Our clinic fits and looks after people who have lost the left hand below the elbow. We lend the arms, keep them running and pay for every repair, so a broken finger must be changed at our own bench without sending the arm away. We need a muscle-controlled artificial hand, worn without a glove on a made-to-measure forearm socket.

The wearer has a sound right hand. With the left they want to pinch small things, hold a key, carry a bag, press a button with one finger and turn the hand to suit the task. A grip must stay closed without draining the battery, and a hand with a flat battery must still let go. The arm hangs on the elbow without straps and meets rain and splashes, never immersion.

It is a premium product; repair cost matters more to us than purchase price. The maker is a small prosthetics workshop, which cannot carry injection tooling at this volume and has two assemblers.

Given: skin electrodes of 27 x 18 x 9.5 mm, a USB-C charger, and a scan of each limb. The reference limb ends 125 mm behind the wrist.

| Need | Target |
|---|---|
| Volume | 150 a year |
| Mass with battery and socket | 900 g at most |
| Socket end to middle fingertip | 190 mm at most |
| Width across the knuckles | 85 mm at most |
| Closing, empty | 1.2 s at most |
| Pinch, thumb against two fingers | 15 N at least |
| Bag on hooked fingers | 22 kg |
| Push on one open fingertip's pad | 100 N, no damage |
| Sideways load at the thumb's root | 4 Nm |
| Pulling a dead finger open | 60 N at most at its tip |
| Turned wrist holds | 1 Nm at least |
| One charge | 8 h and 300 grips |

**Design reasoning**

**What the loads come to at a knuckle**

I take a long finger as 41 mm from knuckle to middle joint and 38 mm on to the tip, with contact on the pad 30 mm past the joint. Three cases matter. Half of a 15 N pinch on a bent finger acts on an effective lever of about 90 mm, because the tip joint moves too: 0.7 Nm. A 22 kg bag puts 216 N on four fingers; 54 N at the far end of a first segment is 2.2 Nm, held without current. A 100 N push on an open fingertip is 7.1 Nm, which no small gear should see.

**One drive for each digit**

One motor pulling cords to all fingers would be lighter, but it cannot point one finger without extra clutches, and a frayed cord means opening the whole hand. I give each digit its own drive.

The motor is a bought 10 x 32 mm coreless one of 7.4 V. Inside the finger it doesn't fit: motor and gear housing reach 44 mm from the knuckle, and the segment has 41 mm. In the palm I have 45.5 mm between the index knuckle and the thumb's bearing. A screw and nut pulling on a crank would keep only cos 45° = 71% of its lever at both ends of the 90° travel. A worm across the knuckle keeps its full lever and fits, motor included, in the 44 mm. The thumb is long enough to hold its own motor.

The worm has one start, module 0.6 and a 7 mm pitch diameter, and drives a 22-tooth bronze wheel. Its lead angle is atan(0.6/7) = 4.9°. With the friction of plain thrust faces added, it locks down to a friction coefficient of about 0.05, so a grip needs no current and no brake.

At a 1 A limit the motor gives 2.2 mNm. Through a 73:1 gearbox at 73% and the worm at 35%, that is 0.9 Nm against the 0.7 needed. The thumb needs 15 N x 80 mm = 1.2 Nm; with 114:1 it gets 1.4 Nm. These are peaks for seconds; the rated values are 0.5 and 0.8 Nm.

**Letting go, and taking a knock**

A locking worm would trap a dead hand and break in a fall. So each wheel sits on a tolerance ring that slips. The bag puts 2.2 Nm on a long finger, and I keep a third in hand for a jolt in walking, so its ring slips at 3.0 to 3.5 Nm. The little finger's and the thumb's slip at 2.4 to 2.9 Nm. At 3.5 Nm the teeth carry 3.5 Nm / 6.6 mm = 530 N. The controller finds zero again at the open stop.

Against that stop the ring can't help, so the open finger needs a hard load path. Two cheeks of 1 mm hard-rolled 301 strip run through each first segment, and a lug on each meets the aluminium knuckle block. The push gives 7.1 Nm / 5.7 mm = 1250 N on 5.2 mm², 240 MPa on 7075-T6. At the cheeks' weakest section, the spacer's hole, I get about 310 MPa, where the strip yields near 1100. The front foot screw sees about 870 N, or 257 MPa in M2.5.

**The middle joint**

A second motor in each finger costs mass and room. Two struts cross the finger from above the knuckle to below the middle joint and bend it 103° while the knuckle bends 90°. When the finger is straight, a shoulder on the tip segment butts on the first segment: 100 N x 30 mm / 6.4 mm = 470 N on about 20 mm², 23 MPa in nylon. The struts are spared.

**The thumb**

A powered swing would add another drive. The wearer has a good right hand, so the swing is set by hand: 68° in seven notches, under a sprung plunger. A hardened 3 mm pin in a curved groove ends the travel. At 4 Nm it carries 4 / 6.2 mm = 645 N: 91 MPa in shear and about 460 MPa in bending. The price is that the notches hold only about 0.55 Nm, so a sideways push of 6 to 10 N at the open thumb's tip clicks it on.

**A wrist that turns without end**

Loose wires would limit the turn, so supply and muscle signals cross on a four-pole coaxial connector rated at 7 A. Six balls on 20 N springs drop into 24 holes on a 17.5 mm radius: 6 x 20 N x 0.8 x 17.5 mm, a good 1.6 Nm. A threaded collar holds the plug and a set screw locks it; undoing both takes the hand off. The spigot enters its bore and centres the hand before the contacts meet. Power must be off first.

**Skins, frame and socket at 150 a year**

Palm, finger and thumb shells and both sockets are sintered PA12. That needs no tool, and each socket can follow its scan. Chassis, knuckle blocks and thumb core are milled 7075-T6; worms are hardened 420 stainless. Cheeks and struts are laser cut from the same strip, then reamed. Only the silicone pads, the electrode mounts and the inlet cap need moulds, and those are small.

The inner socket's wings close in 7.7 mm a side behind the elbow's bony points, which carry the arm. The battery lies between the limb's end and the wrist, on foam. Its board hangs under a screwed hatch with charging inlet, switch and lamp.

**Wiring**

Five motors at 1 A and the logic draw 5.2 A at most, inside the pack's 6 A. Each finger motor's lead has a loop, so the board can be plugged in while it stands clear of the chassis. The thumb's lead follows both joints: a free arch takes the swing, then it crosses the flexion joint on its axis, where it hardly changes length.

**Assembly and repair**

Each finger is built on its block as a module: drive first, then the cheek frame pressed flat, the shell slid over it, and the pins. The worm's end float is set by a threaded front bush, screwed home and backed off an eighth of a turn, 0.06 mm, so part lengths needn't add up. Modules go onto the chassis, then the control board, palm shell, thumb carrier, back shell, thumb and wrist. With both shells off and the control board unscrewed and swung aside, a finger comes away after one plug and two foot screws.

**Check against the brief**

- Volume: suited to 150 a year; no injection tool is used.
- Mass: about 780 g estimated; to be weighed.
- Length: met, 150 mm from the wrist face and 172 mm from the socket's end.
- Width: met, about 76 mm.
- Closing: the fingers take 0.75 s and the thumb 66° / 76°/s = 0.87 s. At 6 V the thumb needs about 1.07 s before friction; to be timed on a low battery.
- Pinch: to be tested. By calculation it is 17 N with the fingers nearly straight and 17.5 N from the thumb, but that rests on the worm's 35%; below about 31% it falls short, and the 1 A limit must rise.
- Bag: to be tested. By calculation the fingers hold it if they share it evenly, with a third in hand for a jolt in walking. Rings of 2.4 Nm in the long fingers would leave only 8%, and a jolt could drop the bag on a foot. A finger loaded beyond 73 N at its far end may slip open; that it does so rather than breaking rests on the wheels' teeth. These are not yet proved at 3.5 Nm, the most that the release of a dead finger allows: 530 N. If one tooth takes that at its tip, Lewis gives 530 N / (5 x 0.6 x 0.33 mm²) = 535 MPa, more than most phosphor bronze bears, so unless the teeth share it the wheel needs a stronger bronze. Before any arm is lent out, I load wheels to that on their worms; if a tooth yields, the long fingers need a stronger wheel. How the wings bear 22 kg on an elbow is to be tested.
- Fingertip push: cheeks, stop, foot screws and tip joint hold by the stresses above: 7075-T6 yields near 500 MPa, an 8.8 screw at 640, sintered PA12 near 45. The knuckle pin carries 1150 N, about 380 MPa in bending, which can bend an unhardened ISO 2338 pin; it must become a hardened one. The chassis's 3 mm floor under the knuckle block is to be tested: alone it would see 9.7 Nm / 21 mm³ = 460 MPa, so its ribs' share must be worked out, or the floor thickened.
- Thumb load: met at the stop, where 460 MPa stands against over 1000 for the hardened pin. Short of it the notches give way at about 0.55 Nm, not 4; I have yet to ask the clinic whether that will do, or the swing needs a lock.
- Dead finger: to be tested. A closed long finger takes 51 N at 3.0 Nm and 60 N at 3.5 Nm; the little one takes about 50 N at 2.4 Nm and 60 N at 2.9 Nm. With a third in hand for the jolt, bag and release together leave the long fingers' rings a window from 3.0 to 3.5 Nm and the little one's from 2.4 to 2.9 Nm, so each one's slip is measured on the finished finger, which also shows up a ring in the wrong place.
- Wrist: met, about 1.6 Nm.
- Charge: doubtful, to be tested. 300 grips take 300 x 5 x 0.55 A x 1 s = 0.23 Ah of 1.2 Ah, but logic at its full 0.15 A would use 1.2 Ah in 8 h by itself. So the processor must rest between commands, and the logic may draw 0.12 A on average at most: (1.2 - 0.23) Ah / 8 h.
- Rain: to be tested. The socket has foam seals, but the boards' varnish isn't in the model yet and must be added, and the finger joints are open and greased, so I claim no water rating.
- Cost: not costed; what a finger module costs to replace must be worked out before release. Five complete drives are the price of independent fingers and bench repair.

design.py (build123d, millimetres) builds the pieces and their assembly, and ends with product, the parts list, where each made piece names the folder of its shop programs. Its other words: bodies: what moves as one, the first standing still; joins: how the copies of a body hold; joints: a tree, each at 0 in the pose drawn; stops: copies that meet at the end of a range; loops: pins that close a linkage; couples: gears, screws, belts and cables; followers: pushed along until they touch; springs: their two ends; cables: drawn only; order: each copy with the way it comes from, and how far; show: about six seconds of the product at work; stands: false if it is held, hung or bolted down; mounted: what a wall, door or bench holds; carries: the load of its use; yearly: how many are made in a year; spec: the ratings, loads, sizes and flows of such a product; drives: what moves each axis; tools: tool points with their payload. Part 1 of 3:

FILE: design.py
"""Left myoelectric hand on a below-elbow socket: five worm drives, a hand-set thumb swing and a hand-turned wrist.

Hand frame: x toward the fingers from the wrist ring's face, y toward the back of the hand, z toward the thumb side.
"""

import math
from bisect import bisect
from collections import namedtuple
from functools import cache
from itertools import accumulate

from build123d import *


AXIS_Z = 43  # the forearm's axis above the floor

# ---- Worm drive, the same in all five digits; origin on the wheel's axis
MODULE, TEETH, PRESSURE_ANGLE, BACKLASH = 0.6, 22, 20, 0.02
WHEEL_W, WHEEL_R, WORM_D, THROAT_W = 5, 7.5, 7, 2.8
PITCH_R = MODULE * TEETH / 2
CENTRES, THROAT_R, HOB_R = PITCH_R + WORM_D / 2, WORM_D / 2 - MODULE, WORM_D / 2 + 1.25 * MODULE
LEAD = math.pi * MODULE
LEAD_ANGLE = math.degrees(math.atan(MODULE / WORM_D))
JOINT_PIN_D, LINK_PIN_D = 3, 2
PRESS, PLAY, LEAD_IN = 0.02, 0.03, 0.3  # reamers under and over a dowel's size; the chamfer at a seat's mouth
REAM_SHORT, REAM_STOCK = 0.5, 0.2  # a reamer stops short of a flat bottom, where the hole keeps the drill's size
BUSH_PLAY = 0.07  # a bush's bore over its shaft; pressing the bush in takes 0.02 of it
WORM_HALF, WORM_SHOULDER_D, WORM_TAPER = 3.4, 5.4, 0.7
FRONT_JOURNAL, REAR_JOURNAL, WORM_TAIL = (3, 6), (4, -6.3), (3.8, -8.5)  # diameter, and where it ends
WORM_SLOT_W, WORM_SLOT_DEPTH = 1.6, 2.1
MOTOR_D, MOTOR_L, NOSE_D, NOSE_PITCH, NOSE_L = 10, 32, 9, 0.5, 3.3
THRUST_AT, WORM_BORE, THRUST_NOSE_L = WORM_HALF + PLAY, 8.4, 1.6
WORM_BUSH_THREAD, WORM_BUSH_PITCH, WORM_BUSH_L, WORM_BUSH_SLOT = 5, 0.5, 3.5, (1.5, 0.7)  # the slot: wide, deep
BUSH_SEAT, BUSH_L, THUMB_BUSH_L, TIP_BUSH_L = 4.5, 3.4, 2.25, 5
HUB_D, HUB_L, HUB_END_D, HUB_SQUARE, HUB_HEAD_D = 7, 5.1, 6.4, 5, 7.5
WHEEL_BORE, CLUTCH_W, CLUTCH_T, CLUTCH_WAVES = 8, 4.8, 0.2, 16  # the tolerance ring between hub and wheel

# ---- Knuckle block and thumb core
BLOCK_W, BLOCK_FRONT, BLOCK_REAR, BLOCK_TAIL = 14, 7, -12, -24
BLOCK_TOP, BLOCK_BASE, FOOT_TOP, BOSS_R, BLOCK_CHAMFER, BLOCK_ROUND = CENTRES + 5.3, -1.5, 3.7, 5.3, 2.5, 6
SLOT_W, SLOT_TOP, SLOT_END, SLOT_R = 10, 7, -7.9, 3.2
NOSE_THREAD, NOSE_CORE_END, WORM_BORE_END = NOSE_L + 0.5, -7.4, 3.6
FOOT_SCREWS, SIDE_SCREW = (-14, -21), (-17.5, 0.5)
CORE_BASE, RAIL_HALF, RAIL_BORE, CORE_SCREW, CORE_SCREW_DEPTH = 1.5, 2.8, MOTOR_D + 0.2, (-9.9, 3.6), 3.8
STOP_FACE = (4.4, BLOCK_FRONT)  # where the lug of an open digit meets the slot's ceiling

# ---- Fingers
Finger = namedtuple("Finger", "x z splay bend size")
KNUCKLE_Y, FINGER_RANGE = -5, 90
FINGERS = {
    "index": Finger(67, 27.5, 6, 21, "long"),
    "middle": Finger(71, 9.2, 2, 22, "long"),
    "ring": Finger(67, -9.2, -2.5, 26, "long"),
    "little": Finger(63, -27.5, -7, 32, "short"),
}
FIRST_L, FIRST_W, TIP_L = {"long": 41, "short": 33}, 16.4, {"long": 38, "short": 34}
ANCHOR = (5.6, 25)  # the strut's stud from the knuckle: radius, angle
LEVER = (5, -42)  # the strut's pin from the middle joint: radius, angle
CHEEK_T, CHEEK_END_R, SHELL_PIN = 1, 3.4, (14, -2.4)
SPACER_D, SPACER_END_D, SPACER_BORE, SHELL_PIN_HOLE = 5, 3.2, 2.1, 1.97
STRUT_T, STRUT_EYE_R, STRUT_W, STRUT_Z = 1, 2.1, 2.7, 3.7
MIDDLE_PIN_L, MIDDLE_PIN_THREAD, MIDDLE_SCREW_L, MIDDLE_HEAD, MIDDLE_RECESS_D = 14.6, 4, 3, (4, 0.7), 4.6
KNUCKLE_R, EAR_R, TIP_ROOT_R, TIP_ROOT_W, GAP = 9.3, 6.3, 5.2, 12, 0.4
MIDDLE_STOP_X, MIDDLE_BACK = -1.5, 7.3  # from the middle joint: where the straight finger's tip butts on the first segment's back, and how high both stand
RIM_BEVEL, TIP_FACET = 1, ((0, 2.7, 6.7), (0.04, 0.35, 0.93))  # the facet: a point at the pad's rim, and the way it looks
RIDGE_Y, KNUCKLE_FACET = 13.4, (11, 8.3)
PAD_L, PAD_WALL, PAD_BEAD = 21, 1.3, 0.4
# Rows are x, palm side, back side, half width, fullness; the pad's run from its rim.
PAD = ((0, -6.9, 6.2, 7, 2.5), (7, -6.9, 5.2, 6.6, 2.3), (PAD_L, -6.6, 2, 5, 2.1))
PAD_DOME = 8

# ---- Thumb
SWING_Y, SWING_Z, SWING_REST, SWING_RANGE = -5.5, 13.5, 5, 68
PIVOT_X, PIVOT_R, THUMB_ANGLE, THUMB_RANGE = 20, 21.3, 55, (-12, 54)
THUMB = ((-10, -15.9, 7.9, 8.4, 5), (0, -17.1, 9.3, 9, 4.6), (6, -17.5, 6.8, 9, 4.2), (12, -17.6, 2.6, 8.9, 3.8), (20, -17.5, 0, 8.7, 3.3),
         (29, -17.3, -1.5, 8.3, 2.8), (45, -17.1, -2.1, 7.9, 2.4), (57, -16.6, -2.3, 7.6, 2.4), (64, -15.7, -1.6, 7.7, 2.3), (72, -13.4, 0.4, 7.7, 2.2),
         (86, -8.7, 1.1, 6, 2.1))
THUMB_DOME, THUMB_ROOT_R, THUMB_PAD_WALL = 9, 8.9, 1.3
THUMB_PAD_EDGE = ((30, 6), (31, -3.1), (35, -7.9, 3), (62, -10.6, 4), (66, -20), (95, -20), (95, 6))
THUMB_FIT, THUMB_MOTOR_PLAY, THUMB_SCREW_SEAT = 0.1, 0.5, 8.7  # the shell sits on the core's rails and stays off the gearmotor
MOTOR_LEAD_D, THUMB_LEAD_D, GROOVE_W, GROOVE_Y, GROOVE_R, GROOVE_CROSSING = 1.3, 1.6, 1.8, -10.6, 6.7, (20, 30.5)
LEAD_RAMP, LEAD_RAMP_Z = ((24, -5.4), (19, -3.8), (12.5, -0.6), (9.5, -0.1)), -3.6
# The lead crosses the flexion joint on its axis, in a flat chamber under a hood on the thumb's inner side
LEAD_Z, HOOD_R, HOOD_Z, HOOD_RUN = -8.1, 8.7, -10.3, (1.6, -1.6)
CHAMBER = ((15, -3), (15, -0.9), (12.5, 0.4), (9, 1), (4, 1.4, 6), (-4, 11), (-11, 11), (-11, -4), (-1, -2.7), (6, -1.5), (12, -1.5))
CHAMBER_ROOF = ((-11, LEAD_Z - 1), (7.8, LEAD_Z - 1, 6), (12.4, -4.9, 4), (15, LEAD_RAMP_Z - 0.9))
HORN_Y, HORN_Z = -13, -10.4  # the carrier's horn brings the lead up to the hood
LEAD_WAY, LEAD_WAY_R, LEAD_WAY_W, LEAD_WAY_DEPTH = ((HORN_Y - 2, LEAD_Z), (-6, LEAD_Z), (3.8, -5.1), (10.6, 5)), 6, 2.5, 4  # y, z on the carrier
LEAD_FLARE = ((7.9, 1), (11, 1.6))  # widens the groove where the lead leaves it
CARRIER_X, CARRIER_R, ARM_REAR, ARM_W, FORK_FLOOR = (6.3, 15), 9.5, 9, 9.4, WHEEL_R + GAP
SWING_SHAFT_D, SWING_BUSH_SEAT, SWING_BUSH_L, SWING_FLANGE = 4, 6, 3.5, (8, 0.7)
STOP_PIN_D, STOP_R, STOP_GROOVE_W, STOP_GROOVE_DEPTH = 3, 6.2, 3.2, 3
GRIP_NOTCH = (1.6, 10.5, 52)  # its radius, and where its centre lies: radius, angle
NOTCH_R, NOTCH_AT, NOTCH_STEPS = 0.9, 10, 6
PLUNGER_BORE, PLUNGER_PLAY, PLUNGER_L, NOSE_R, TONGUE_L, DETENT_SCREW, DETENT_OVERRUN = 5, 0.04, 5, 1, 1, (6, 5), 2
KEY_D, KEY_AT, KEY_FLAT = 2, (2.6, -3.7), (-5, -2)  # the pin that clocks the plunger: x, z from the nose's axis; the flat's ends
Spring = namedtuple("Spring", "outer wire coils fitted free")
THUMB_SPRING = Spring(4.8, 0.9, 8, 11, 14.6)  # 51 N: the swing holds 0.55 Nm, 0.9 with friction

# ---- Palm
# Rows are x, little-finger side, thumb side, palm, back, shoulder y, crease y, bevel y, bevel z, palm edge z, heel y.
PALM = ((-1, -24, 23.5, -23, 23.5, 11, -2, -12, 20, 9, -22.5), (10, -27, 26, -18.5, 23.5, 15, 0, -10, 22.5, 12, -21),
        (22, -30.5, 29.8, -16.8, 21, 13.5, 1.5, -10, 22.8, 13, -19.5), (36, -34, 32.8, -17, 17.5, 12.3, -5, -12, 28.6, 19, -18),
        (48, -36, 35, -17, 13.6, 11.2, -9, -13.6, 32.3, 25, -17), (58, -37, 36.5, -17, 14.5, 13, -10.5, -14.5, 34.8, 28, -17),
        (70, -38, 37.5, -17, 13.8, 12.5, -11.5, -15, 36.2, 30, -17), (84, -39, 38.5, -17, 13, 12, -11.5, -15, 37.2, 31, -17))
WALL, HEEL_R, HEEL_SLOPE, LANE_W = 1.8, 21.5, 0.42, 19.2
SEAM, SEAM_GAP = ((25, 1.2), (47, -10.5)), 0.15
KEY_BEVEL = ((-3.6, 9.9), (-9.3, 8.1))  # y, z from the index knuckle: in a key grip the thumb passes it, and lands on the finger
THUMB_SLOT, THUMB_SLOT_END = (5.35, 15.95), 3.6
SIDE_SCREW_SEAT, DIMPLE, SIDE_DISHES, DISH = 8.8, (40, -0.5, 33.3), ((40, -0.5, 33.3), (48.6, -4.5, 34.9)), (9, 0.6)  # a dish: across, deep
KNUCKLE_RIM_Z, SIDE_FLUTE = 8.3, ((-14.5, -1.8, 10.6), (-7, -0.7, 10.9), 2.4)  # from the outer knuckles: where the rim's bevel starts; a flute's ends and diameter
HEEL_SCREW_X, HEEL_SCREW_SEAT = 3.2, 19.5
PALM_SCREWS, PALM_SCREW_SEAT = ((54, 17.6), (51, -17.2)), -15
PALM_PAD = ((26, -21, 4), (44, -21, 6), (55, -10.5, 6), (55, 10.5, 6), (47, 18, 6), (26, 13, 4))
PALM_PAD_Y, PALM_PAD_WALL, PALM_RIDGE = (-18.6, -16.4), 1.2, (30.5, -21.5)
PAD_BUTTONS, BUTTON_STEM, BUTTON_HEAD = ((31, -17), (32.5, 9), (38, -5), (46, -11.5), (46, 12), (51, -5.5)), (3, 0.7), (4.2, 1)  # diameter, height
# The grip's load reaches the chassis through a post on each of the board's four screw heads, and through ribs round the board's edge
PALM_POST_D, PALM_RIB_W, PALM_RIBS = 4.2, 1.8, (((21.8, -23), (21.8, -18.5)), ((29, -26), (44, -27.3)), ((22, 14.5), (22, 18)))
ANTENNA, ANTENNA_AT = (6.4, 0.2, 15.4), (13.5, -17.3, -7.5)  # on a flat in the heel, 7.6 off the chassis plate

# ---- Chassis and control board
CHASSIS_Y, PLATFORM_L, PLATFORM_R, PLATFORM_HALF = (-9.5, -1.5), 5.5, 18.8, 14
SEAT_Y, SEAT_END, CHASSIS_EDGE = KNUCKLE_Y + BLOCK_BASE, -25.8, -9.3
LUG_X, CARRIER_BAY_Z = (15.8, 20.5), 3.5
WINDOWS = (((15.5, -2.2, 3.2), (15.5, -14, 3.2), (26, -22.2, 3.2), (39, -22.2, 1.6), (39, -2.2, 1.6)),
           ((21.5, 3.4, 3.2), (39, 3.4, 1.6), (39, 22.4, 1.6), (32, 22.4, 3.2), (21.5, 14.5, 3.2)))
DETENT_X = sum(CARRIER_X) / 2
WRIST_SCREWS, WRIST_SCREW_DEPTH = [(y, z) for y in (-4.5, 4.5) for z in (-8.5, 8.5)], 5.5
CHASSIS_THREADS = (4.6, 5.2)  # depths of the M2 for the board and for the shells
PILOT_D, PILOT_L, PILOT_SEAT = 15, 1, 1.2
COAX_THREAD, COAX_PITCH, COAX_CORE, COAX_THREAD_L, COAX_TAPPED, COAX_DRILLED = 10, 0.75, 9.2, 3, 5.9, 6.2  # depths from the pilot's seat
BOARD_T, BOARD_Y, BOARD_PAD_D, BOARD_HEAD_H = 1, -10.3, 4.5, 2
RADIO_AT = (46.6, 8.2)
BOARD_SCREWS = ((27.5, 0.6), (52.6, 0), (42.2, 16.4), (42.2, -15.6))
BOARD_OUTLINE = ((23.5, -24, 2), (47.3, -26, 1), (47.3, -13.5, 1), (55.3, -13.5, 1), (55.3, 13.9, 1), (50.3, 13.9, 1), (50.3, 22.8, 1), (32, 22.8, 1),
                 (23.5, 15.5, 2))
FINGER_SOCKETS = {"index": 17.8, "middle": 7.85, "ring": -7, "little": -17}  # z, on the board's back
LEAD_LOOPS, LOOP_R = {"index": (19, 14.4), "middle": (19, 10.4), "ring": (14.8, -9.6), "little": (15.3, -15.4)}, 5  # x of the centre, z where it ends
CLIP_X, CLIP_Z, CLIP_SCREW_Z, CLIP_W, CLIP_FOOT, CLIP_H = 20, -3.4, 2.4, 4, 1.5, 4.5  # the clip for the thumb's lead
FINGER_SOCKET_X, SUPPLY_SOCKET_Z, SIGNAL_SOCKET_Z, THUMB_SOCKET_Z = 35.3, -13.6, -5.4, 9.2

# ---- Wrist
RING_D, RING_X, RING_BOSS_D = 50.5, (-6.1, -0.4), 38
INDEX_MARK = (-4.2, 114, 2, 1)  # x, angle from the back of the hand, diameter, depth
COLLAR_D, COLLAR_X, COLLAR_BORE, COLLAR_THREAD, COLLAR_THREAD_END = 52, (-16.2, -6.4), 33, 45, -9.5
COLLAR_SCREW_X, COLLAR_SCREW, DOG_POINT = -13.7, (3, 4), (2, 0.9)  # diameter and length
WASHER_X, FLANGE_X, FLANGE_D, NECK_D, NECK_END = (-8.8, -8), (-11, -8.8), 40, 32.6, -5.1
SPIGOT_D, SPIGOT_PLAY, SPIGOT_END, CUP_D, CUP_FLOOR = 28, 0.06, -24.5, 25.4, -15.3
SPIGOT_LEAD, BORE_LEAD = (1.4, 0.8), (1.2, 0.7)  # length, and depth a side: they centre the hand before the contacts meet
ORING, ORING_GROOVE = (25, 1.5), (-14.7, -12.7, 25.5)
CLICK_R, CLICKS, CLICK_D, WRIST_BALLS, BALL_D, BALL_HOLE_D = 17.5, 24, 2.5, 6, 4, 4.2
WRIST_SPRING = Spring(3.9, 0.7, 8, 10, 12.1)  # 20 N each: the wrist holds 1.6 Nm, 2.5 with friction
STAKE_PUNCH, STAKE_LIP = (5.2, 0.1), (3.8, 0.4)  # diameter and depth from the face
RECEIVER_D, RECEIVER_FLANGE_END, RECEIVER_NOSE = 47, -21.8, -11.1
SLEEVE_D, SLEEVE_END, RECEIVER_FLOOR, RECEIVER_HOLLOW_D = 41.6, -35, (-29, -25), 37
RECEIVER_RIM, RIM_BORE = -8.5, FLANGE_D + 0.6  # the threaded rim reaches over the plug's flange
LOCK_GROOVE = (3.6, 43.6)  # width and diameter: behind the thread and under its root, for the collar's set screw
RECEIVER_GROOVES = ((-19, 0.7, RECEIVER_D - 0.8), (-26.5, 1.5, SLEEVE_D - 0.8), (-30.8, 1.5, SLEEVE_D - 0.8))  # x, width, diameter
COAX_D, COAX_PLAY, COAX_PIN_D, COAX_MOUTH, COAX_DEPTH = 12, 0.1, 6, -19.3, 10
WRIST_BALL_X = FLANGE_X[0] - math.sqrt(BALL_D**2 - CLICK_D**2) / 2
WRIST_SPRING_X = WRIST_BALL_X - math.sqrt(BALL_D**2 - (WRIST_SPRING.outer - 2 * WRIST_SPRING.wire)**2) / 2 - WRIST_SPRING.fitted  # the ball sits in the spring's bore

# ---- Socket
SOCKET_TURN, SOCKET_WALL, LINER_WALL = 30, 2.4, 2.2
SOCKET = ((-225, -40, 40, 44, 2), (-185, -39, 39, 43.7, 2), (-150, -36.6, 36.6, 41.5, 2), (-110, -31.3, 31.3, 32.8, 2), (-70, -27.2, 27.2, 27.2, 2),
          (RECEIVER_FLANGE_END, -23, 23, 23, 2))
SOCKET_BAND, DRAIN = (-25, 45.4), (-37.5, 2)  # x, diameter
# Behind the epicondyles, at x = -219, the wings close in by 7.7 a side: the arm hangs on them.
LINER = ((-252, -35, 32, 36, 2), (-244, -35.6, 32.5, 33.5, 2), (-232, -36.8, 35.4, 37.6, 2), (-219, -37.2, 37.2, 41.2, 2), (-206, -35.6, 35.6, 39.4, 2),
         (-186, -30.5, 30.5, 30, 2), (-165, -28.5, 28.5, 28.5, 2), (-123, -26, 26, 26, 2))
BRIM = ((-200, -50), (-200, -24, 12), (-251, -17, 14), (-251, 17, 14), (-231, 24, 12), (-231, 50))  # low in the elbow's crook, high over its point
BRIM_ROLL_D, BRIM_ROLL_PROUD, BRIM_SETBACK = 6, 0.5, 4.5  # the brim is rolled outward, and the outer socket ends short of the roll
LINER_DOME = 30
BULKHEAD_X, BULKHEAD_WALL = (-192, -188), 1.5  # with its foam strip it shuts the gap between the two sockets
LINER_SCREW_X, LINER_SEAT, LINER_HEAD_SEAT = -178, 34, 37.2
ELECTRODE, ELECTRODE_X, ELECTRODE_TOP = (27, 18, 9.5), -163, 34.8
MOUNT_SEAT, MOUNT_REACH, MOUNT_WALL, MOUNT_BEAD, MOUNT_LIP, MOUNT_GRIP = 32, 4, 0.9, 0.5, 1.5, 0.15
HATCH_X, HATCH_W, HATCH_STEP_X, HATCH_R, HATCH_T, HATCH_LEDGE = (-138.5, -47.5), (41, 27), -74, 8, 1.5, 2.2
SEAL_W, SEAL_T, SEAL_FITTED, LEDGE_T = 2, 1.5, 1, 1.4  # closed-cell foam under the hatch's edge and under the inlet's well
HATCH_SCREWS = ((-53.5, -21.7, -23.2), (-132.5, -29.5, -31.2))  # x, the lug's face, the head's seat
LENS_X, LENS_D, LENS_SEAT, LENS_TOP, LENS_STEM = -65, 11, -26.2, -28.6, (6, -20.5)
BEZEL = ((-24.4, 21), (-27.4, 13))  # y and diameter of its foot and its top
USB_X, USB_OPENING, SWITCH_X, SWITCH_SEAT = -106, (7.2, 13.2, 2.5), -122, -31
WELL_WALL, WELL_FLOOR, WELL_FOOT, WELL_THROAT = 1.2, -21.5, (9.6, 13.4, 3.3), (6.4, 10, 1.5)  # foot and throat: along, across, corner radius
CAP_SEAT, CAP_T, CAP_PLUG_L, CAP_GRIP, CAP_TAB, TETHER_L, TETHER_W, TETHER_HOLE = -29.2, 1.2, 3, 0.15, 12.5, 13, 4.4, 2.4
SOCKET_BOARD_X, SOCKET_BOARD_W, SOCKET_BOARD_Y = (-115, -58.5), 21, -17.5
SOCKET_BOARD_SCREWS = ((-61.5, 6.6), (-61.5, -6.6), (-112, 7.4), (-112, -7.4))
BATTERY, BATTERY_X = (52, 30, 16), -86
FOAM, FOAM_FITTED, FOAM_X, FOAM_Y = (9, 14, 4), 3, (-98, -68.5), 3
SHIELD_T = 0.5
BATTERY_Y = SOCKET_BOARD_Y + FOAM_FITTED + SHIELD_T + BATTERY[1] / 2
BATTERY_SOCKET_X, WRIST_SOCKET_X, ELECTRODE_SOCKETS_X, SMALL_SOCKETS_X = -85, -83, -98.5, -92
POWER_WIRE_D, SIGNAL_WIRE_D = 1.5, 0.8  # AWG 20 and AWG 28, in PTFE


# ---- Shapes that many pieces share

def polar(radius, angle):
    return Vector(radius, 0).rotate(Axis.Z, angle)


def rounded(points, radii, wall=0):
    """A closed wire through the points, each corner rounded by its radius, drawn in by wall."""
    corners = []
    for k, (here, r) in enumerate(zip(points, radii)):
        back, on = ((points[(k + step) % len(points)] - here).normalized() for step in (-1, 1))
        half, inward = math.acos(back.dot(on)) / 2, (back + on).normalized()
        if wall:
            here, r = here + inward * (wall / math.sin(half)), max(r - wall, 0.6)
        corners.append((here + back * (r / math.tan(half)), here + inward * (r / math.sin(half) - r), here + on * (r / math.tan(half)), r))
    edges = []
    for (start, middle, end, r), after in zip(corners, corners[1:] + corners[:1]):
        edges += [Edge.make_three_point_arc(start, middle, end)] if r else []
        edges.append(Edge.make_line(end, after[0]))
    return Wire(edges)


def outline(*corners):
    """A face through corners (x, y) or (x, y, radius)."""
    area = sum(a[0] * b[1] - a[1] * b[0] for a, b in zip(corners, corners[1:] + corners[:1]))
    corners = corners if area > 0 else corners[::-1]
    return Face(rounded([Vector(*c[:2]) for c in corners], [c[2] if len(c) > 2 else 0 for c in corners]))


def slot_between(start, end, width):
    return SlotCenterPoint((Vector(start) + Vector(end)) / 2, end, width, mode=Mode.PRIVATE)


def prism(sketch, start, end, plane=Plane.XY, mode=Mode.ADD):
    """Extrudes the sketch along the plane's normal, from start to end."""
    return extrude(plane.offset(start) * sketch, end - start, dir=plane.z_dir, mode=mode)


def turned(*profile, axis=Axis.X, mode=Mode.ADD):
    """Revolves a profile of (place along the axis, diameter) about X or Z."""
    plane = Plane.XY if axis == Axis.X else Plane.ZX
    return revolve(plane * outline(*[(along, d / 2, *r) for along, d, *r in profile]), axis, mode=mode)


def pin(at, along, d, length, mode=Mode.ADD):
    """A round boss that starts at a point."""
    add(Solid.make_cylinder(d / 2, length, Plane(origin=at, z_dir=along)), mode=mode)


def hole(at, along, d, depth):
    pin(at, along, d, depth, Mode.SUBTRACT)


def countersink(at, along, d, depth=None):
    """A 90 degree cone, d across at its mouth."""
    depth = depth or d / 2 - 0.2
    add(Solid.make_cone(d / 2, d / 2 - depth, depth, Plane(origin=at, z_dir=along)), mode=Mode.SUBTRACT)


def lead_in(at, along, d):
    countersink(at, along, d + 2 * LEAD_IN, LEAD_IN + 0.1)


def rim_bevel(radius, z, arc):
    """What a bevel takes off a round boss about Z, from the height z outward; the arc runs from -X through -Y."""
    out = math.copysign(1, z)
    section = Plane.XZ * outline((-radius - 0.2, z - 0.2 * out), (-radius - 0.2, z + 3 * out), (3 - radius, z + 3 * out))
    return Solid.revolve(section, arc, Axis.Z)


def tapped(at, along, d, pitch, depth):
    """A blind thread, and the core hole and drill point below it."""
    core, drilled = d - pitch, depth + 2 * pitch
    hole(at, along, d, depth)
    hole(at, along, core, drilled)
    point = Plane(origin=Vector(at) + Vector(along) * drilled, z_dir=along)
    add(Solid.make_cone(core / 2, 0, core / 2 / math.tan(math.radians(70)), point), mode=Mode.SUBTRACT)


def section(x, y0, y1, half, n):
    """A full oval across X at x. n: 2 an ellipse, 3 full, 6 nearly square."""
    y, edges = (y0 + y1) / 2, []
    turns = [k * math.pi / 400 for k in range(401)]
    rise = [math.sin(t) ** (2 / n) if 0 < k < 400 else 0 for k, t in enumerate(turns)]
    flat = [(y + (y1 - y) * math.copysign(abs(math.cos(t)) ** (2 / n), math.cos(t)), half * r) for t, r in zip(turns, rise)]
    run = [0, *accumulate(map(math.dist, flat, flat[1:]))]
    spots = [(bisect(run, s := run[-1] * k / 12) - 1, s) for k in range(1, 12)]
    knots = [flat[0], *([a + (b - a) * (s - run[i]) / (run[i + 1] - run[i]) for a, b in zip(flat[i], flat[i + 1])] for i, s in spots), flat[-1]]
    for side in (1, -1):
        ways = [Vector(0, 0, way * side * run[-1] / 12) for way in (1, -1)]
        edges.append(Edge.make_spline([Vector(x, v, side * w) for v, w in knots], ways, parameters=list(range(13)), scale=False))
    return Wire(edges)


def even(rows, count):
    """Rows at even steps, on curves that pass through the given ones and never overshoot them."""
    steps = [math.hypot(b[0] - a[0], max(abs(v - u) for u, v in zip(a[1:4], b[1:4]))) for a, b in zip(rows, rows[1:])]
    rates = [[(v - u) / h for u, v in zip(a, b)] for a, b, h in zip(rows, rows[1:], steps)]
    slopes = [rates[0], *([2 * p * q / (p + q) if p * q > 0 else 0 for p, q in zip(a, b)] for a, b in zip(rates, rates[1:])), rates[-1]]
    out = []
    for i in range(count):
        s, k = i * sum(steps) / (count - 1), 0
        while k < len(steps) - 1 and s > steps[k]:
            s, k = s - steps[k], k + 1
        t, h = s / steps[k], steps[k]
        out.append([(1 + 2 * t) * (1 - t) ** 2 * a + t * (1 - t) ** 2 * h * p + t * t * (3 - 2 * t) * b + t * t * (t - 1) * h * q
                    for a, b, p, q in zip(rows[k], rows[k + 1], slopes[k], slopes[k + 1])])
    return out


@cache
def body(rows, wall=0, dome=0, count=12):
    """A smooth solid along X through rows, less a wall. A dome of that depth closes its far end; the room inside runs past open ends."""
    rows = [[x, y0 + wall, y1 - wall, half - wall, n] for x, y0, y1, half, n in rows]
    if wall:
        rows[0][0] -= 1
        rows[-1][0] += -wall if dome else 1
    if dome:
        fine, depth = even(rows, 400), dome - wall
        rows = []
        for x, y0, y1, half, n in fine:
            y, f = (y0 + y1) / 2, math.sqrt(max(1 - (max(x - fine[-1][0] + depth, 0) / depth) ** 2, 0.01))
            rows.append([x, y + (y0 - y) * f, y + (y1 - y) * f, half * f, n])
    return Solid.make_loft([section(*row) for row in even(rows, count)])


def faceted(sections, wall=0):
    """A solid along X through polygons (x, corners), each corner (y, z, radius)."""
    return Solid.make_loft([rounded([Vector(x, y, z) for y, z, _ in corners], [r for *_, r in corners], wall) for x, corners in sections])


# ---- Where the links stand

HAND = Pos(0, 0, AXIS_Z)
FOREARM = HAND * Rot(SOCKET_TURN, 0, 0)
SWING = HAND * Pos(0, SWING_Y, SWING_Z) * Rot(-SWING_REST, 0, 0)
THUMB_AT = SWING * Pos(PIVOT_X, -PIVOT_R) * Rot(0, 0, -THUMB_ANGLE)


def knuckle(name):
    """A finger's block in the hand's frame."""
    finger = FINGERS[name]
    return Pos(finger.x, KNUCKLE_Y, finger.z) * Rot(0, -finger.splay, 0)


def beside(name, x, z, radius=0):
    """A corner of the hand's plan, given from a finger's knuckle."""
    at = (knuckle(name) * Pos(x, 0, z)).position
    return at.X, at.Z, radius


def strut_length(size):
    return (Vector(FIRST_L[size], 0) + polar(*LEVER) - polar(*ANCHOR)).length


def middle_bend(size, bend):
    """The middle joint's angle that the crossed four-bar gives at this knuckle angle."""
    to_stud = polar(ANCHOR[0], ANCHOR[1] + bend) - Vector(FIRST_L[size], 0)
    spread = math.acos((LEVER[0] ** 2 + to_stud.length**2 - strut_length(size) ** 2) / (2 * LEVER[0] * to_stud.length))
    return LEVER[1] + 360 - math.degrees(math.atan2(to_stud.Y, to_stud.X) + spread)


def aim(at, along):
    """A place whose z axis points along a direction."""
    return Plane(origin=at, z_dir=along).location


BLOCK_AT = {name: HAND * knuckle(name) for name in FINGERS} | {"thumb": THUMB_AT * Rot(0, 0, 180)}
WHEEL_TURN = {name: -finger.bend for name, finger in FINGERS.items()} | {"thumb": THUMB_ANGLE - 180}
WHEEL_AT = {name: place * Rot(0, 0, WHEEL_TURN[name]) for name, place in BLOCK_AT.items()}
WORM_AXIS = {name: place * Plane(origin=(0, CENTRES, 0), x_dir=(0, -1, 0), z_dir=(1, 0, 0)).location for name, place in BLOCK_AT.items()}
WORM_AT = {name: place * Rot(0, 0, TEETH * (WHEEL_TURN[name] - 90)) for name, place in WORM_AXIS.items()}
TIP_AT = {name: WHEEL_AT[name] * Pos(FIRST_L[f.size], 0) * Rot(0, 0, -middle_bend(f.size, f.bend)) for name, f in FINGERS.items()}


def strut_place(name):
    stud = BLOCK_AT[name] * Pos(polar(*ANCHOR))
    to_pin = (stud.inverse() * TIP_AT[name] * Pos(polar(*LEVER))).position
    return stud * Rot(0, 0, math.degrees(math.atan2(to_pin.Y, to_pin.X)))


STRUT_AT = {name: strut_place(name) for name in FINGERS}
NOTCH_EDGE = (CARRIER_R**2 + NOTCH_AT**2 - NOTCH_R**2) / (2 * NOTCH_AT)
PLUNGER_Z = SWING_Z - NOTCH_EDGE - math.sqrt(NOSE_R**2 - CARRIER_R**2 + NOTCH_EDGE**2)  # the axis of its round nose
KEY_MOUTH = (DETENT_X + KEY_AT[0], CHASSIS_Y[0], PLUNGER_Z + KEY_AT[1])
THUMB_SPRING_Z = PLUNGER_Z - TONGUE_L - PLUNGER_L - THUMB_SPRING.fitted
WRIST_BALL_AT = [Rot(k * 360 / WRIST_BALLS, 0, 0) * Pos(0, CLICK_R, 0) for k in range(WRIST_BALLS)]


# ---- Drive

def worm_groove():
    """The groove's width at its root, and its radii at root and crest."""
    root, crest = WORM_D / 2 - 1.25 * MODULE, WORM_D / 2 + MODULE
    return LEAD / 2 + BACKLASH - 2.5 * MODULE * math.tan(math.radians(PRESSURE_ANGLE)), root, crest


def make_worm():
    width, root, crest = worm_groove()
    (front_d, front), (rear_d, rear), (tail_d, tail) = FRONT_JOURNAL, REAR_JOURNAL, WORM_TAIL
    half = [(WORM_HALF, WORM_SHOULDER_D), (WORM_HALF - WORM_TAPER, 2 * crest)]
    rim = crest + 0.1
    mouth = width + 2 * (rim - root) * math.tan(math.radians(PRESSURE_ANGLE))
    groove = Plane.XZ * outline((root, -width / 2), (rim, -mouth / 2), (rim, mouth / 2), (root, width / 2))
    turn = Solid.sweep(groove, Edge.make_helix(LEAD, LEAD, WORM_D / 2), is_frenet=True)
    with BuildPart() as worm:  # both shoulders are thrust faces
        turned((front, 0), (front, front_d - 0.6), (front - 0.3, front_d), (WORM_HALF, front_d), *half, *[(-z, d) for z, d in half[::-1]], (-WORM_HALF, rear_d),
               (rear, rear_d), (rear - 0.1, tail_d), (tail + 0.2, tail_d), (tail, tail_d - 0.4), (tail, 0), axis=Axis.Z)
        for k in range(-3, 3):
            add(Pos(0, 0, k * LEAD) * turn, mode=Mode.SUBTRACT)
        with Locations((0, 0, tail)):  # takes the tang of the gearmotor's shaft
            Box(WORM_D, WORM_SLOT_W, 2 * WORM_SLOT_DEPTH, mode=Mode.SUBTRACT)
    return worm.part


def tooth_gap(z):
    """The gap, across the wheel at z, that a hob of the worm's shape generates as it is fed straight in."""
    tip, flanks = math.sqrt(HOB_R**2 - z**2), []
    for side in (1, -1):
        rack = lambda y: (side * (LEAD / 4 + BACKLASH / 2 - (math.hypot(y, z) - WORM_D / 2) * math.tan(math.radians(PRESSURE_ANGLE)))
                          + LEAD * math.atan2(z, y) / math.tau)
        points = []
        for k in range(6):  # the hob's tip leaves the root; a flank's point cuts when its normal meets the pitch point
            y = tip - (tip - CENTRES + WHEEL_R + 0.1) * k / 5
            along = (WORM_D / 2 - y) * 0.002 / (rack(y + 0.001) - rack(y - 0.001)) if k else 0
            turn = math.atan2(along, CENTRES - y) - (along - rack(y)) / PITCH_R
            points.append(polar(math.hypot(along, CENTRES - y), math.degrees(turn)) + Vector(0, 0, z))
        flanks.append(points)
    one, other = flanks
    return Wire([Edge.make_spline(one), Edge.make_line(one[-1], other[-1]), Edge.make_spline(other[::-1]), Edge.make_line(other[0], one[0])])


def make_worm_wheel():
    half, bore = WHEEL_W / 2, WHEEL_BORE
    edge, rim = THROAT_W / 2, half + 0.05 - THROAT_W / 2
    run_out = lambda z, by: Pos(0, 0, by) * Rot(0, 0, math.degrees(by * MODULE / WORM_D / PITCH_R)) * tooth_gap(z)
    gap = Solid.make_loft([run_out(-edge, -rim), run_out(-edge, -rim / 2), *[tooth_gap(edge * k / 2) for k in range(-2, 3)], run_out(edge, rim / 2), run_out(edge, rim)])
    with BuildPart() as wheel:  # a tooth is on +X. The throat wraps the worm in line contact; beyond it the gaps run out straight, and let the grease in
        turned((-half, bore + 0.4), (-half, 2 * WHEEL_R), (half, 2 * WHEEL_R), (half, bore + 0.4), (half - 0.2, bore), (0.2 - half, bore), axis=Axis.Z)
        Torus(CENTRES, THROAT_R, mode=Mode.SUBTRACT)
        with PolarLocations(0, TEETH, 180 / TEETH):
            add(gap, mode=Mode.SUBTRACT)
    return wheel.part


def square_end(start, end):
    """Mills a hub's end square, to be pressed into a broached hole."""
    with BuildSketch(Plane.XY.offset(start)) as scrap:
        Circle(HUB_D)
        Rectangle(HUB_SQUARE + PRESS, HUB_SQUARE + PRESS, mode=Mode.SUBTRACT)
    return extrude(scrap.sketch, end - start, mode=Mode.PRIVATE)


def hub_end(length):
    """The turned profile from a hub's seat to the tip of its square end."""
    half = HUB_L / 2
    return [(half - LEAD_IN, HUB_D), (half, HUB_END_D), (half + length - 0.2, HUB_END_D), (half + length, HUB_END_D - 0.4)]


def make_hub():
    half, bore, end = HUB_L / 2, JOINT_PIN_D - PRESS, hub_end(CHEEK_T)
    with BuildPart() as hub:
        turned((-half - CHEEK_T, bore), *[(-z, d) for z, d in end[::-1]], *end, (half + CHEEK_T, bore), axis=Axis.Z)
        for side in (1, -1):
            add(square_end(side * half, side * (half + CHEEK_T)), mode=Mode.SUBTRACT)
            lead_in((0, 0, side * (half + CHEEK_T)), (0, 0, -side), bore)
    return hub.part


def thumb_hub_head():
    return [(-ARM_W / 2, HUB_HEAD_D + PRESS), (-HUB_L / 2 - LEAD_IN, HUB_HEAD_D + PRESS), (-HUB_L / 2, HUB_D)]


def make_thumb_hub():
    half, bore = HUB_L / 2, JOINT_PIN_D - PRESS
    with BuildPart() as hub:  # goes in through one ear of the carrier and the wheel; its square end holds in the other ear
        turned((-ARM_W / 2, bore), *thumb_hub_head(), *hub_end(ARM_W / 2 - half), (ARM_W / 2, bore), axis=Axis.Z)
        add(square_end(half, ARM_W / 2), mode=Mode.SUBTRACT)
        lead_in((0, 0, ARM_W / 2), (0, 0, -1), bore)
    return hub.part


def bush_profile(seat, length, flange=None):
    """A bush's outside, from its lead-in back to z = 0 and its flange: a press fit in its seat."""
    outside = seat + PRESS
    return [(length, outside - 0.4), (length - 0.3, outside), (0, outside), *([(0, flange[0]), (-flange[1], flange[0])] if flange else [])]


def bush(shaft, profile):
    bore = shaft + BUSH_PLAY
    with BuildPart() as part:
        turned((profile[0][0], bore), *profile, (profile[-1][0], bore), axis=Axis.Z)
    return part.part


def make_bush():
    return bush(JOINT_PIN_D, bush_profile(BUSH_SEAT, BUSH_L))


def make_thumb_bush():
    return bush(JOINT_PIN_D, bush_profile(BUSH_SEAT, THUMB_BUSH_L))


def make_tip_bush():
    return bush(JOINT_PIN_D, bush_profile(BUSH_SEAT, TIP_BUSH_L))


def make_worm_bush():
    """It sets the worm's end float, and takes up 0.2 of scatter either way: screwed in until worm and thrust bush stand
    against the gearmotor's nose, backed off an eighth of a turn, which is 0.06, and left to its threadlocker."""
    d, length, (slot_w, slot_depth) = WORM_BUSH_THREAD, WORM_BUSH_L, WORM_BUSH_SLOT
    with BuildPart() as part:  # M5 x 0.5; z = 0 is the thrust face
        add(bush(FRONT_JOURNAL[0], [(0, d - 2 * LEAD_IN), (LEAD_IN, d), (length, d)]))
        with Locations((0, 0, length)):
            Box(2 * d, slot_w, 2 * slot_depth, mode=Mode.SUBTRACT)
    return part.part


def make_swing_bush():
    return bush(SWING_SHAFT_D, bush_profile(SWING_BUSH_SEAT, SWING_BUSH_L, SWING_FLANGE))


def thrust_bush_profile():
    """From its thrust face back to where the gearmotor's nose bears on it; the slim end passes the wheel.
    It slips in, and its retaining compound sets after the end float is adjusted."""
    back, outside = BLOCK_REAR + NOSE_L + THRUST_AT, WORM_BORE - PLAY
    return [(0, WORM_SHOULDER_D), (-THRUST_NOSE_L, WORM_SHOULDER_D), (-THRUST_NOSE_L, outside - 0.4), (-THRUST_NOSE_L - 0.3, outside), (back, outside)]


def make_thrust_bush():
    return bush(REAR_JOURNAL[0], thrust_bush_profile())


def head_outline(base, *tail):
    """Side view of a worm housing: the boss round the knuckle pin, and whatever follows behind it."""
    return outline((BLOCK_FRONT, -BOSS_R + 5, 4), (BLOCK_FRONT, BLOCK_TOP - BLOCK_CHAMFER), (BLOCK_FRONT - BLOCK_CHAMFER, BLOCK_TOP), *tail,
                   (-BOSS_R - 0.6, base, 3.1), (-BOSS_R + 1.4, -BOSS_R, 4), (BOSS_R - 2.2, -BOSS_R, 4))


def worm_housing(side_view):
    """The features that knuckle block and thumb core share."""
    prism(side_view, -BLOCK_W / 2, BLOCK_W / 2)
    end_view = outline((-BOSS_R - 1, -BLOCK_W / 2), (BLOCK_TOP, -BLOCK_W / 2, BLOCK_ROUND), (BLOCK_TOP, BLOCK_W / 2, BLOCK_ROUND), (-BOSS_R - 1, BLOCK_W / 2))
    prism(end_view, BLOCK_TAIL, BLOCK_FRONT, Plane.YZ, Mode.INTERSECT)
    slot = outline((SLOT_END, -SLOT_W / 2, SLOT_R), (BLOCK_FRONT + 1, -SLOT_W / 2), (BLOCK_FRONT + 1, SLOT_W / 2), (SLOT_END, SLOT_W / 2, SLOT_R))
    prism(slot, -SLOT_TOP, BOSS_R + 1, Plane.XZ, Mode.SUBTRACT)
    rear = (BLOCK_REAR, CENTRES, 0)
    hole(rear, (1, 0, 0), NOSE_D, NOSE_THREAD)  # M9 x 0.5, for the gearmotor's nose
    hole(rear, (1, 0, 0), NOSE_D - NOSE_PITCH, NOSE_CORE_END - BLOCK_REAR)
    hole(rear, (1, 0, 0), WORM_BORE - REAM_STOCK, WORM_BORE_END - BLOCK_REAR)
    hole(rear, (1, 0, 0), WORM_BORE, WORM_BORE_END - REAM_SHORT - BLOCK_REAR)
    hole(rear, (1, 0, 0), WORM_BUSH_THREAD, BLOCK_FRONT - BLOCK_REAR)  # M5 x 0.5, for the bush that sets the end float
    hole((0, 0, -BLOCK_W / 2), (0, 0, 1), BUSH_SEAT, BLOCK_W)
    for side in (1, -1):
        lead_in((0, 0, side * BLOCK_W / 2), (0, 0, -side), BUSH_SEAT)


def make_knuckle_block():
    with BuildPart() as block:
        worm_housing(head_outline(BLOCK_BASE, (BLOCK_REAR, BLOCK_TOP), (BLOCK_REAR, FOOT_TOP), (BLOCK_TAIL, FOOT_TOP), (BLOCK_TAIL, BLOCK_BASE)))
        for side in (1, -1):
            hole(polar(*ANCHOR), (0, 0, side), LINK_PIN_D - PRESS, BLOCK_W / 2)
        for x in FOOT_SCREWS:
            hole((x, BLOCK_BASE, 0), (0, 1, 0), 2.5, FOOT_TOP - BLOCK_BASE)
        hole((*SIDE_SCREW, -BLOCK_W / 2), (0, 0, 1), 2.5, BLOCK_W)
    return block.part


def make_thumb_core():
    low, high = CENTRES - RAIL_HALF, CENTRES + RAIL_HALF
    with BuildPart() as core:
        worm_housing(head_outline(CORE_BASE, (BLOCK_REAR, BLOCK_TOP), (BLOCK_REAR, high), (BLOCK_TAIL, high), (BLOCK_TAIL, low), (BLOCK_REAR, low),
                                  (BLOCK_REAR, CORE_BASE)))
        hole((BLOCK_REAR, CENTRES, 0), (-1, 0, 0), RAIL_BORE, BLOCK_REAR - BLOCK_TAIL)  # leaves two rails, which carry the shell
        tapped((*CORE_SCREW, -BLOCK_W / 2), (0, 0, 1), 2, 0.4, CORE_SCREW_DEPTH)
    return core.part


# ---- Fingers

def make_cheek(size="long"):
    length, (lug_rear, lug_front) = FIRST_L[size], STOP_FACE
    with BuildPart() as cheek:  # hard-rolled strip: the pair carries a push on the open finger to its stop
        with BuildSketch():
            add(outline((0, BOSS_R), (0, -BOSS_R), (18, -5.1, 8), (length - 11, -3.8, 3), (length - 7, -1.2, 2), (length - 2, -0.6), (length, CHEEK_END_R),
                        (length - 10, 4.2, 20), (lug_front + 2, 5, 1), (lug_front, SLOT_TOP), (lug_rear, SLOT_TOP), (lug_rear - 1, BOSS_R, 1)))
            Circle(BOSS_R)
            with Locations((length, 0)):
                Circle(CHEEK_END_R)
            Rectangle(HUB_SQUARE, HUB_SQUARE, mode=Mode.SUBTRACT)
        extrude(amount=CHEEK_T)
        with Locations((length, 0)):
            Hole((JOINT_PIN_D + PLAY) / 2)
        with Locations(SHELL_PIN):
            Hole(SPACER_END_D / 2)
    return cheek.part


def make_little_cheek():
    return make_cheek("short")


def spacer_end():
    half, end = HUB_L / 2, SPACER_END_D + PRESS
    return [(half + CHEEK_T, end - 0.3), (half + CHEEK_T - 0.15, end), (half, end), (half, SPACER_D)]


def make_spacer():
    end, tip = spacer_end(), HUB_L / 2 + CHEEK_T
    with BuildPart() as spacer:  # with the hub, it ties the two cheeks into one frame; the shell's pin slips through it
        turned((tip, SPACER_BORE), *end, *[(-z, d) for z, d in end[::-1]], (-tip, SPACER_BORE), axis=Axis.Z)
    return spacer.part


def make_middle_pin():
    half = MIDDLE_PIN_L / 2
    with BuildPart() as part:  # a screw in each end keeps it in the finger
        turned((half, 1.6), (half, JOINT_PIN_D - 0.3), (half - 0.3, JOINT_PIN_D), (0.3 - half, JOINT_PIN_D), (-half, JOINT_PIN_D - 0.3), (-half, 1.6), axis=Axis.Z)
        for side in (1, -1):
            hole((0, 0, side * half), (0, 0, -side), 2, MIDDLE_PIN_THREAD)
    return part.part


def make_strut(size="long"):
    length = strut_length(size)
    with BuildPart() as strut:
        with BuildSketch():  # the bar runs low at the far end, to pass the middle joint's pin
            add(outline((0, STRUT_W / 2), (0, -STRUT_W / 2), (length, -STRUT_EYE_R), (length, STRUT_W - STRUT_EYE_R)))
            with Locations((0, 0), (length, 0)):
                Circle(STRUT_EYE_R)
        extrude(amount=STRUT_T)
        with Locations((0, 0), (length, 0)):
            Hole((LINK_PIN_D + PLAY) / 2)
    return strut.part


def make_little_strut():
    return make_strut("short")

def make_first_segment(size="long"):
    length, inner, struts = FIRST_L[size], HUB_L / 2 + CHEEK_T + 0.15, STRUT_Z + STRUT_T + 0.3
    # x, back, palm side, half width, the side's crease
    rows = ((1, 11.4, -8.2, FIRST_W / 2, -3.8), (12, 10.6, -8, FIRST_W / 2, -3), (length - 12, 8.4, -7.3, 8.1, 0), (length, MIDDLE_BACK, -6.8, 8, 1.5),
            (length + 7, 6.8, -6.6, 8, 1.5))
    skin = faceted([(x, [(back, half - 1.6, 3), (back, 1.6 - half, 3), (crease, -half, 2), (palm, 0.3 - half, 3), (palm, half - 0.3, 3), (crease, half, 2)])
                    for x, back, palm, half, crease in even(rows, 7)])
    clear, stop, side_z = KNUCKLE_R + GAP, length + MIDDLE_STOP_X, FIRST_W / 2
    with BuildSketch() as knuckle_side:
        Circle(clear)
        add(outline((0, 0), (clear, 0), (clear, 15), (0, 15)))
    with BuildSketch() as guard:  # hides the wheel from the palm side
        add(outline((4.2, -7.6), (clear + 1, -7.6), (clear + 1, -4), (4.2, -4)))
        Circle(WHEEL_R + GAP, mode=Mode.SUBTRACT)
    with BuildSketch() as tip_side:  # what the tip segment sweeps
        add(outline((stop, 12), (stop, 0), (length - 7.1, 0.3), (length - 10, -10), (length + 9, -10), (length + 9, 12)))
        with Locations((length, 0)):
            Circle(EAR_R, mode=Mode.SUBTRACT)
    with BuildSketch() as fork:
        add(outline((stop, 12), (stop, 0), (length - 7.1, 2), (length - 7.1, -10), (length + 9, -10), (length + 9, 12)))
        with Locations((length, 0)):
            Circle(TIP_ROOT_R + GAP)
    with BuildPart() as segment:
        add(skin)
        prism(knuckle_side.sketch, -10, 10, mode=Mode.SUBTRACT)
        prism(guard.sketch, 0.3 - SLOT_W / 2, SLOT_W / 2 - 0.3)
        prism(tip_side.sketch, -10, 10, mode=Mode.SUBTRACT)
        prism(fork.sketch, -TIP_ROOT_W / 2 - 0.25, TIP_ROOT_W / 2 + 0.25, mode=Mode.SUBTRACT)
        prism(outline((0, -5.5), (length, -5.5), (length, 5.5), (0, 5.5)), -inner, inner, mode=Mode.SUBTRACT)
        prism(outline((0, -2), (length - 18, -4), (length - 14, -5.5), (length, -5.5), (length, 5.5), (0, 6.5)), -struts, struts, mode=Mode.SUBTRACT)
        with Locations((length, 0)):
            Hole((JOINT_PIN_D - PRESS) / 2)
        for side in (1, -1):
            hole((length, 0, side * MIDDLE_PIN_L / 2), (0, 0, side), MIDDLE_RECESS_D, 2)
            countersink((0, 0, side * (side_z + 1)), (0, 0, -side), 2 * (clear + RIM_BEVEL + 1), RIM_BEVEL + 1.5)
            add(Pos(length, 0) * rim_bevel(EAR_R, side * (side_z - RIM_BEVEL), 270), mode=Mode.SUBTRACT)
        with Locations(SHELL_PIN):
            Hole(SHELL_PIN_HOLE / 2)
    return segment.part


def make_little_first_segment():
    return make_first_segment("short")


def pad_skin():
    return body(PAD, dome=PAD_DOME, count=16)


def pad_core():
    """The tip inside the pad: waisted behind the rim, so that the pad snaps over it."""
    (x, y0, y1, half, n), ahead, end = PAD
    return body(((x, y0 + 2 * PAD_BEAD, y1 - 2 * PAD_BEAD, half - 2 * PAD_BEAD, n), (2, y0 + 2 * PAD_BEAD, y1 - 2 * PAD_BEAD, half - 2 * PAD_BEAD, n),
                 (6, *ahead[1:]), end), PAD_WALL, PAD_DOME, 18)


def make_tip_segment(size="long"):
    rim, lever = TIP_L[size] - PAD_L, polar(*LEVER)
    with BuildSketch() as root:  # its shoulder, not the struts, takes a push on the open hand's fingertip: 100 N give 470 N on 20 mm2
        Circle(TIP_ROOT_R)
        add(outline((MIDDLE_STOP_X, 8), (MIDDLE_STOP_X, 0), (0, -TIP_ROOT_R), (8, -7.6), (rim + 1, -8), (rim + 1, 8)))
    with BuildSketch() as ears:  # room for the first segment's ears
        Circle(EAR_R + GAP)
        add(outline((-9, -9), (2, -9), (2, 9), (-9, 9)))
    with BuildSketch() as links:  # room for a cheek and a strut
        Circle(CHEEK_END_R + GAP)
        add(outline((0, 0), (0, CHEEK_END_R + GAP), (-8, 5.2), (-8, -9), (5.5, -9), (CHEEK_END_R + GAP, 0)))
        with Locations(lever):
            Circle(STRUT_EYE_R + GAP)
        add(outline((0, 0), (lever.X + STRUT_EYE_R + GAP, lever.Y), (lever.X + STRUT_EYE_R + 2, -9), (0, -9)))
    with BuildPart() as segment:
        add(body(((-6.5, -6.4, MIDDLE_BACK, 7.8, 5), (MIDDLE_STOP_X, -6.5, MIDDLE_BACK, 7.8, 4.6), (5, -6.6, 7, 7.8, 3.4), (rim, *PAD[0][1:])), count=8))
        prism(root.sketch, -10, 10, mode=Mode.INTERSECT)
        add(Pos(rim, 0) * pad_core())
        for side in (1, -1):
            prism(ears.sketch, side * TIP_ROOT_W / 2, side * 10, mode=Mode.SUBTRACT)
            prism(links.sketch, side * (HUB_L / 2 - 0.2), side * (STRUT_Z + STRUT_T + 0.2), mode=Mode.SUBTRACT)
            at, facing = (Vector(x, y, side * z) for x, y, z in TIP_FACET)
            hole(at + Vector(rim, 0), facing, 2 * (rim - 3), 3)
        Hole(BUSH_SEAT / 2)
        with Locations(lever):
            Hole((LINK_PIN_D - PRESS) / 2)
    return segment.part


def make_little_tip_segment():
    return make_tip_segment("short")


def make_finger_pad():
    with BuildPart() as pad:
        add(pad_skin())
        add(pad_core(), mode=Mode.SUBTRACT)
    return pad.part


# ---- Thumb

def thumb_skin():
    return body(THUMB, dome=THUMB_DOME, count=36)


@cache
def thumb_pad_room():
    """All that lies over the thumb's bone where the silicone covers it."""
    with BuildPart() as room:
        prism(outline(*THUMB_PAD_EDGE), -12, 12)
        add(body(THUMB[4:], THUMB_PAD_WALL, THUMB_DOME, 28), mode=Mode.SUBTRACT)
    return room.part


def make_thumb_pad():
    with BuildPart() as pad:
        add(thumb_skin())
        add(thumb_pad_room(), mode=Mode.INTERSECT)
    return pad.part


def make_thumb_shell():
    fit, start, motor_end = THUMB_FIT, THUMB[0][0] - 1, MOTOR_L - BLOCK_REAR
    half, outer, heel = BLOCK_W / 2 + fit, -BLOCK_TOP - fit, THUMB[1][1] - 0.6
    with BuildSketch() as corners:  # the root is round about the pivot, and covers the worm's nose
        add(outline((start, 12), (start, -20), (1, -20), (1, 12)))
        Circle(THUMB_ROOT_R, mode=Mode.SUBTRACT)
        add(outline((-THUMB_ROOT_R, 0), (-THUMB_ROOT_R + 0.4, heel, 6), (2, heel), (2, 0)), mode=Mode.SUBTRACT)
    with BuildSketch() as boss:
        add(outline((start, -4), (8, -4), (8, -CORE_BASE + 0.2), (6.2, 1), (4.2, BOSS_R + 0.2, 4), (start, BOSS_R + 0.2)))
    with BuildSketch() as wheel:
        Circle(WHEEL_R + GAP)
        add(outline((start, 0), (0, 0), (1.5, 6), (1.5, 12), (start, 12)))
    with BuildSketch() as beside_motor:  # the lead's groove is open to the bore all along, so that the shell slides over motor and lead
        with Locations((GROOVE_Y, -GROOVE_R / 2)):
            SlotOverall(GROOVE_R, GROOVE_W, rotation=90)
    with BuildSketch() as crossing:
        with Locations((-CENTRES, 0)):
            Circle(GROOVE_R)
        add(outline((GROOVE_Y, LEAD_RAMP_Z + GROOVE_W / 2), (0, LEAD_RAMP_Z + GROOVE_W / 2), (0, -9), (GROOVE_Y, -9)), mode=Mode.INTERSECT)
    ramp = outline((LEAD_RAMP[0][0], -CENTRES), *[(x, y + GROOVE_W / 2) for x, y in LEAD_RAMP], (LEAD_RAMP[-1][0], -CENTRES))
    with BuildPart() as hood:
        with BuildSketch(Plane.XY.offset(HOOD_Z)):
            add(slot_between((0, 0), HOOD_RUN, 2 * HOOD_R))
        extrude(amount=LEAD_RAMP_Z - HOOD_Z)
        fillet(hood.faces().sort_by(Axis.Z)[0].edges(), 0.8)
    with BuildPart() as chamber:
        prism(outline(*CHAMBER), HOOD_Z, LEAD_RAMP_Z)
        prism(outline(*CHAMBER_ROOF, (CHAMBER_ROOF[-1][0], 0), (CHAMBER_ROOF[0][0], 0)), -12, 12, Plane.XZ, Mode.INTERSECT)
    pocket = lambda inner: outline((outer, -half, BLOCK_ROUND + fit), (inner, -half), (inner, half), (outer, half, BLOCK_ROUND + fit))
    with BuildPart() as shell:
        add(thumb_skin())
        add(thumb_pad_room(), mode=Mode.SUBTRACT)
        prism(corners.sketch, -12, 12, mode=Mode.SUBTRACT)
        add(hood.part)
        add(chamber.part, mode=Mode.SUBTRACT)
        prism(pocket(fit - CORE_BASE), start, 0.2 - BLOCK_REAR, Plane.YZ, Mode.SUBTRACT)
        prism(pocket(fit + RAIL_HALF - CENTRES), 0, 0.2 - BLOCK_TAIL, Plane.YZ, Mode.SUBTRACT)
        prism(boss.sketch, -half, half, mode=Mode.SUBTRACT)
        prism(wheel.sketch, -ARM_W / 2 - GAP, ARM_W / 2 + GAP, mode=Mode.SUBTRACT)
        hole((0, -CENTRES, 0), (1, 0, 0), MOTOR_D + 2 * THUMB_MOTOR_PLAY, motor_end + 5)
        prism(beside_motor.sketch, GROOVE_CROSSING[0], motor_end + 1, Plane.YZ, Mode.SUBTRACT)
        prism(crossing.sketch, *GROOVE_CROSSING, Plane.YZ, Mode.SUBTRACT)
        prism(ramp, LEAD_RAMP_Z - GROOVE_W / 2, LEAD_RAMP_Z + GROOVE_W / 2, mode=Mode.SUBTRACT)
        screw = (-CORE_SCREW[0], -CORE_SCREW[1])
        hole((*screw, 0), (0, 0, -1), 2.2, 12)
        hole((*screw, -THUMB_SCREW_SEAT), (0, 0, -1), 4.5, 3)
        countersink((*screw, -THUMB_SCREW_SEAT), (0, 0, 1), 4.5, 1.2)
    return shell.part


def on_carrier(radius, angle):
    """A point across the swing axis; the angle runs from the arm toward the thumb side."""
    return -radius * math.cos(math.radians(angle)), radius * math.sin(math.radians(angle))


# The first notch faces the thumb to index and middle finger, the second to the index alone, the last two to its side for a key.
NOTCHES = [on_carrier(NOTCH_AT, 270 - SWING_REST - k * SWING_RANGE / NOTCH_STEPS) for k in range(NOTCH_STEPS + 1)]


def stop_groove():
    """The groove in which the stop pin runs; its ends meet the pin at both ends of the swing."""
    short = math.degrees((STOP_GROOVE_W - STOP_PIN_D) / 2 / STOP_R)
    with BuildSketch() as groove:
        with BuildLine() as path:
            CenterArc((0, 0), STOP_R, SWING_REST + short, SWING_RANGE - 2 * short)
        SlotArc(path.wire(), STOP_GROOVE_W)
    return groove.sketch


def lead_way():
    """The middle of the groove in the carrier's front face: from the horn's end, round the shaft, to the room under the back shell."""
    with BuildLine(mode=Mode.PRIVATE) as path:
        FilletPolyline(*LEAD_WAY, radius=LEAD_WAY_R)
    return path.wire()
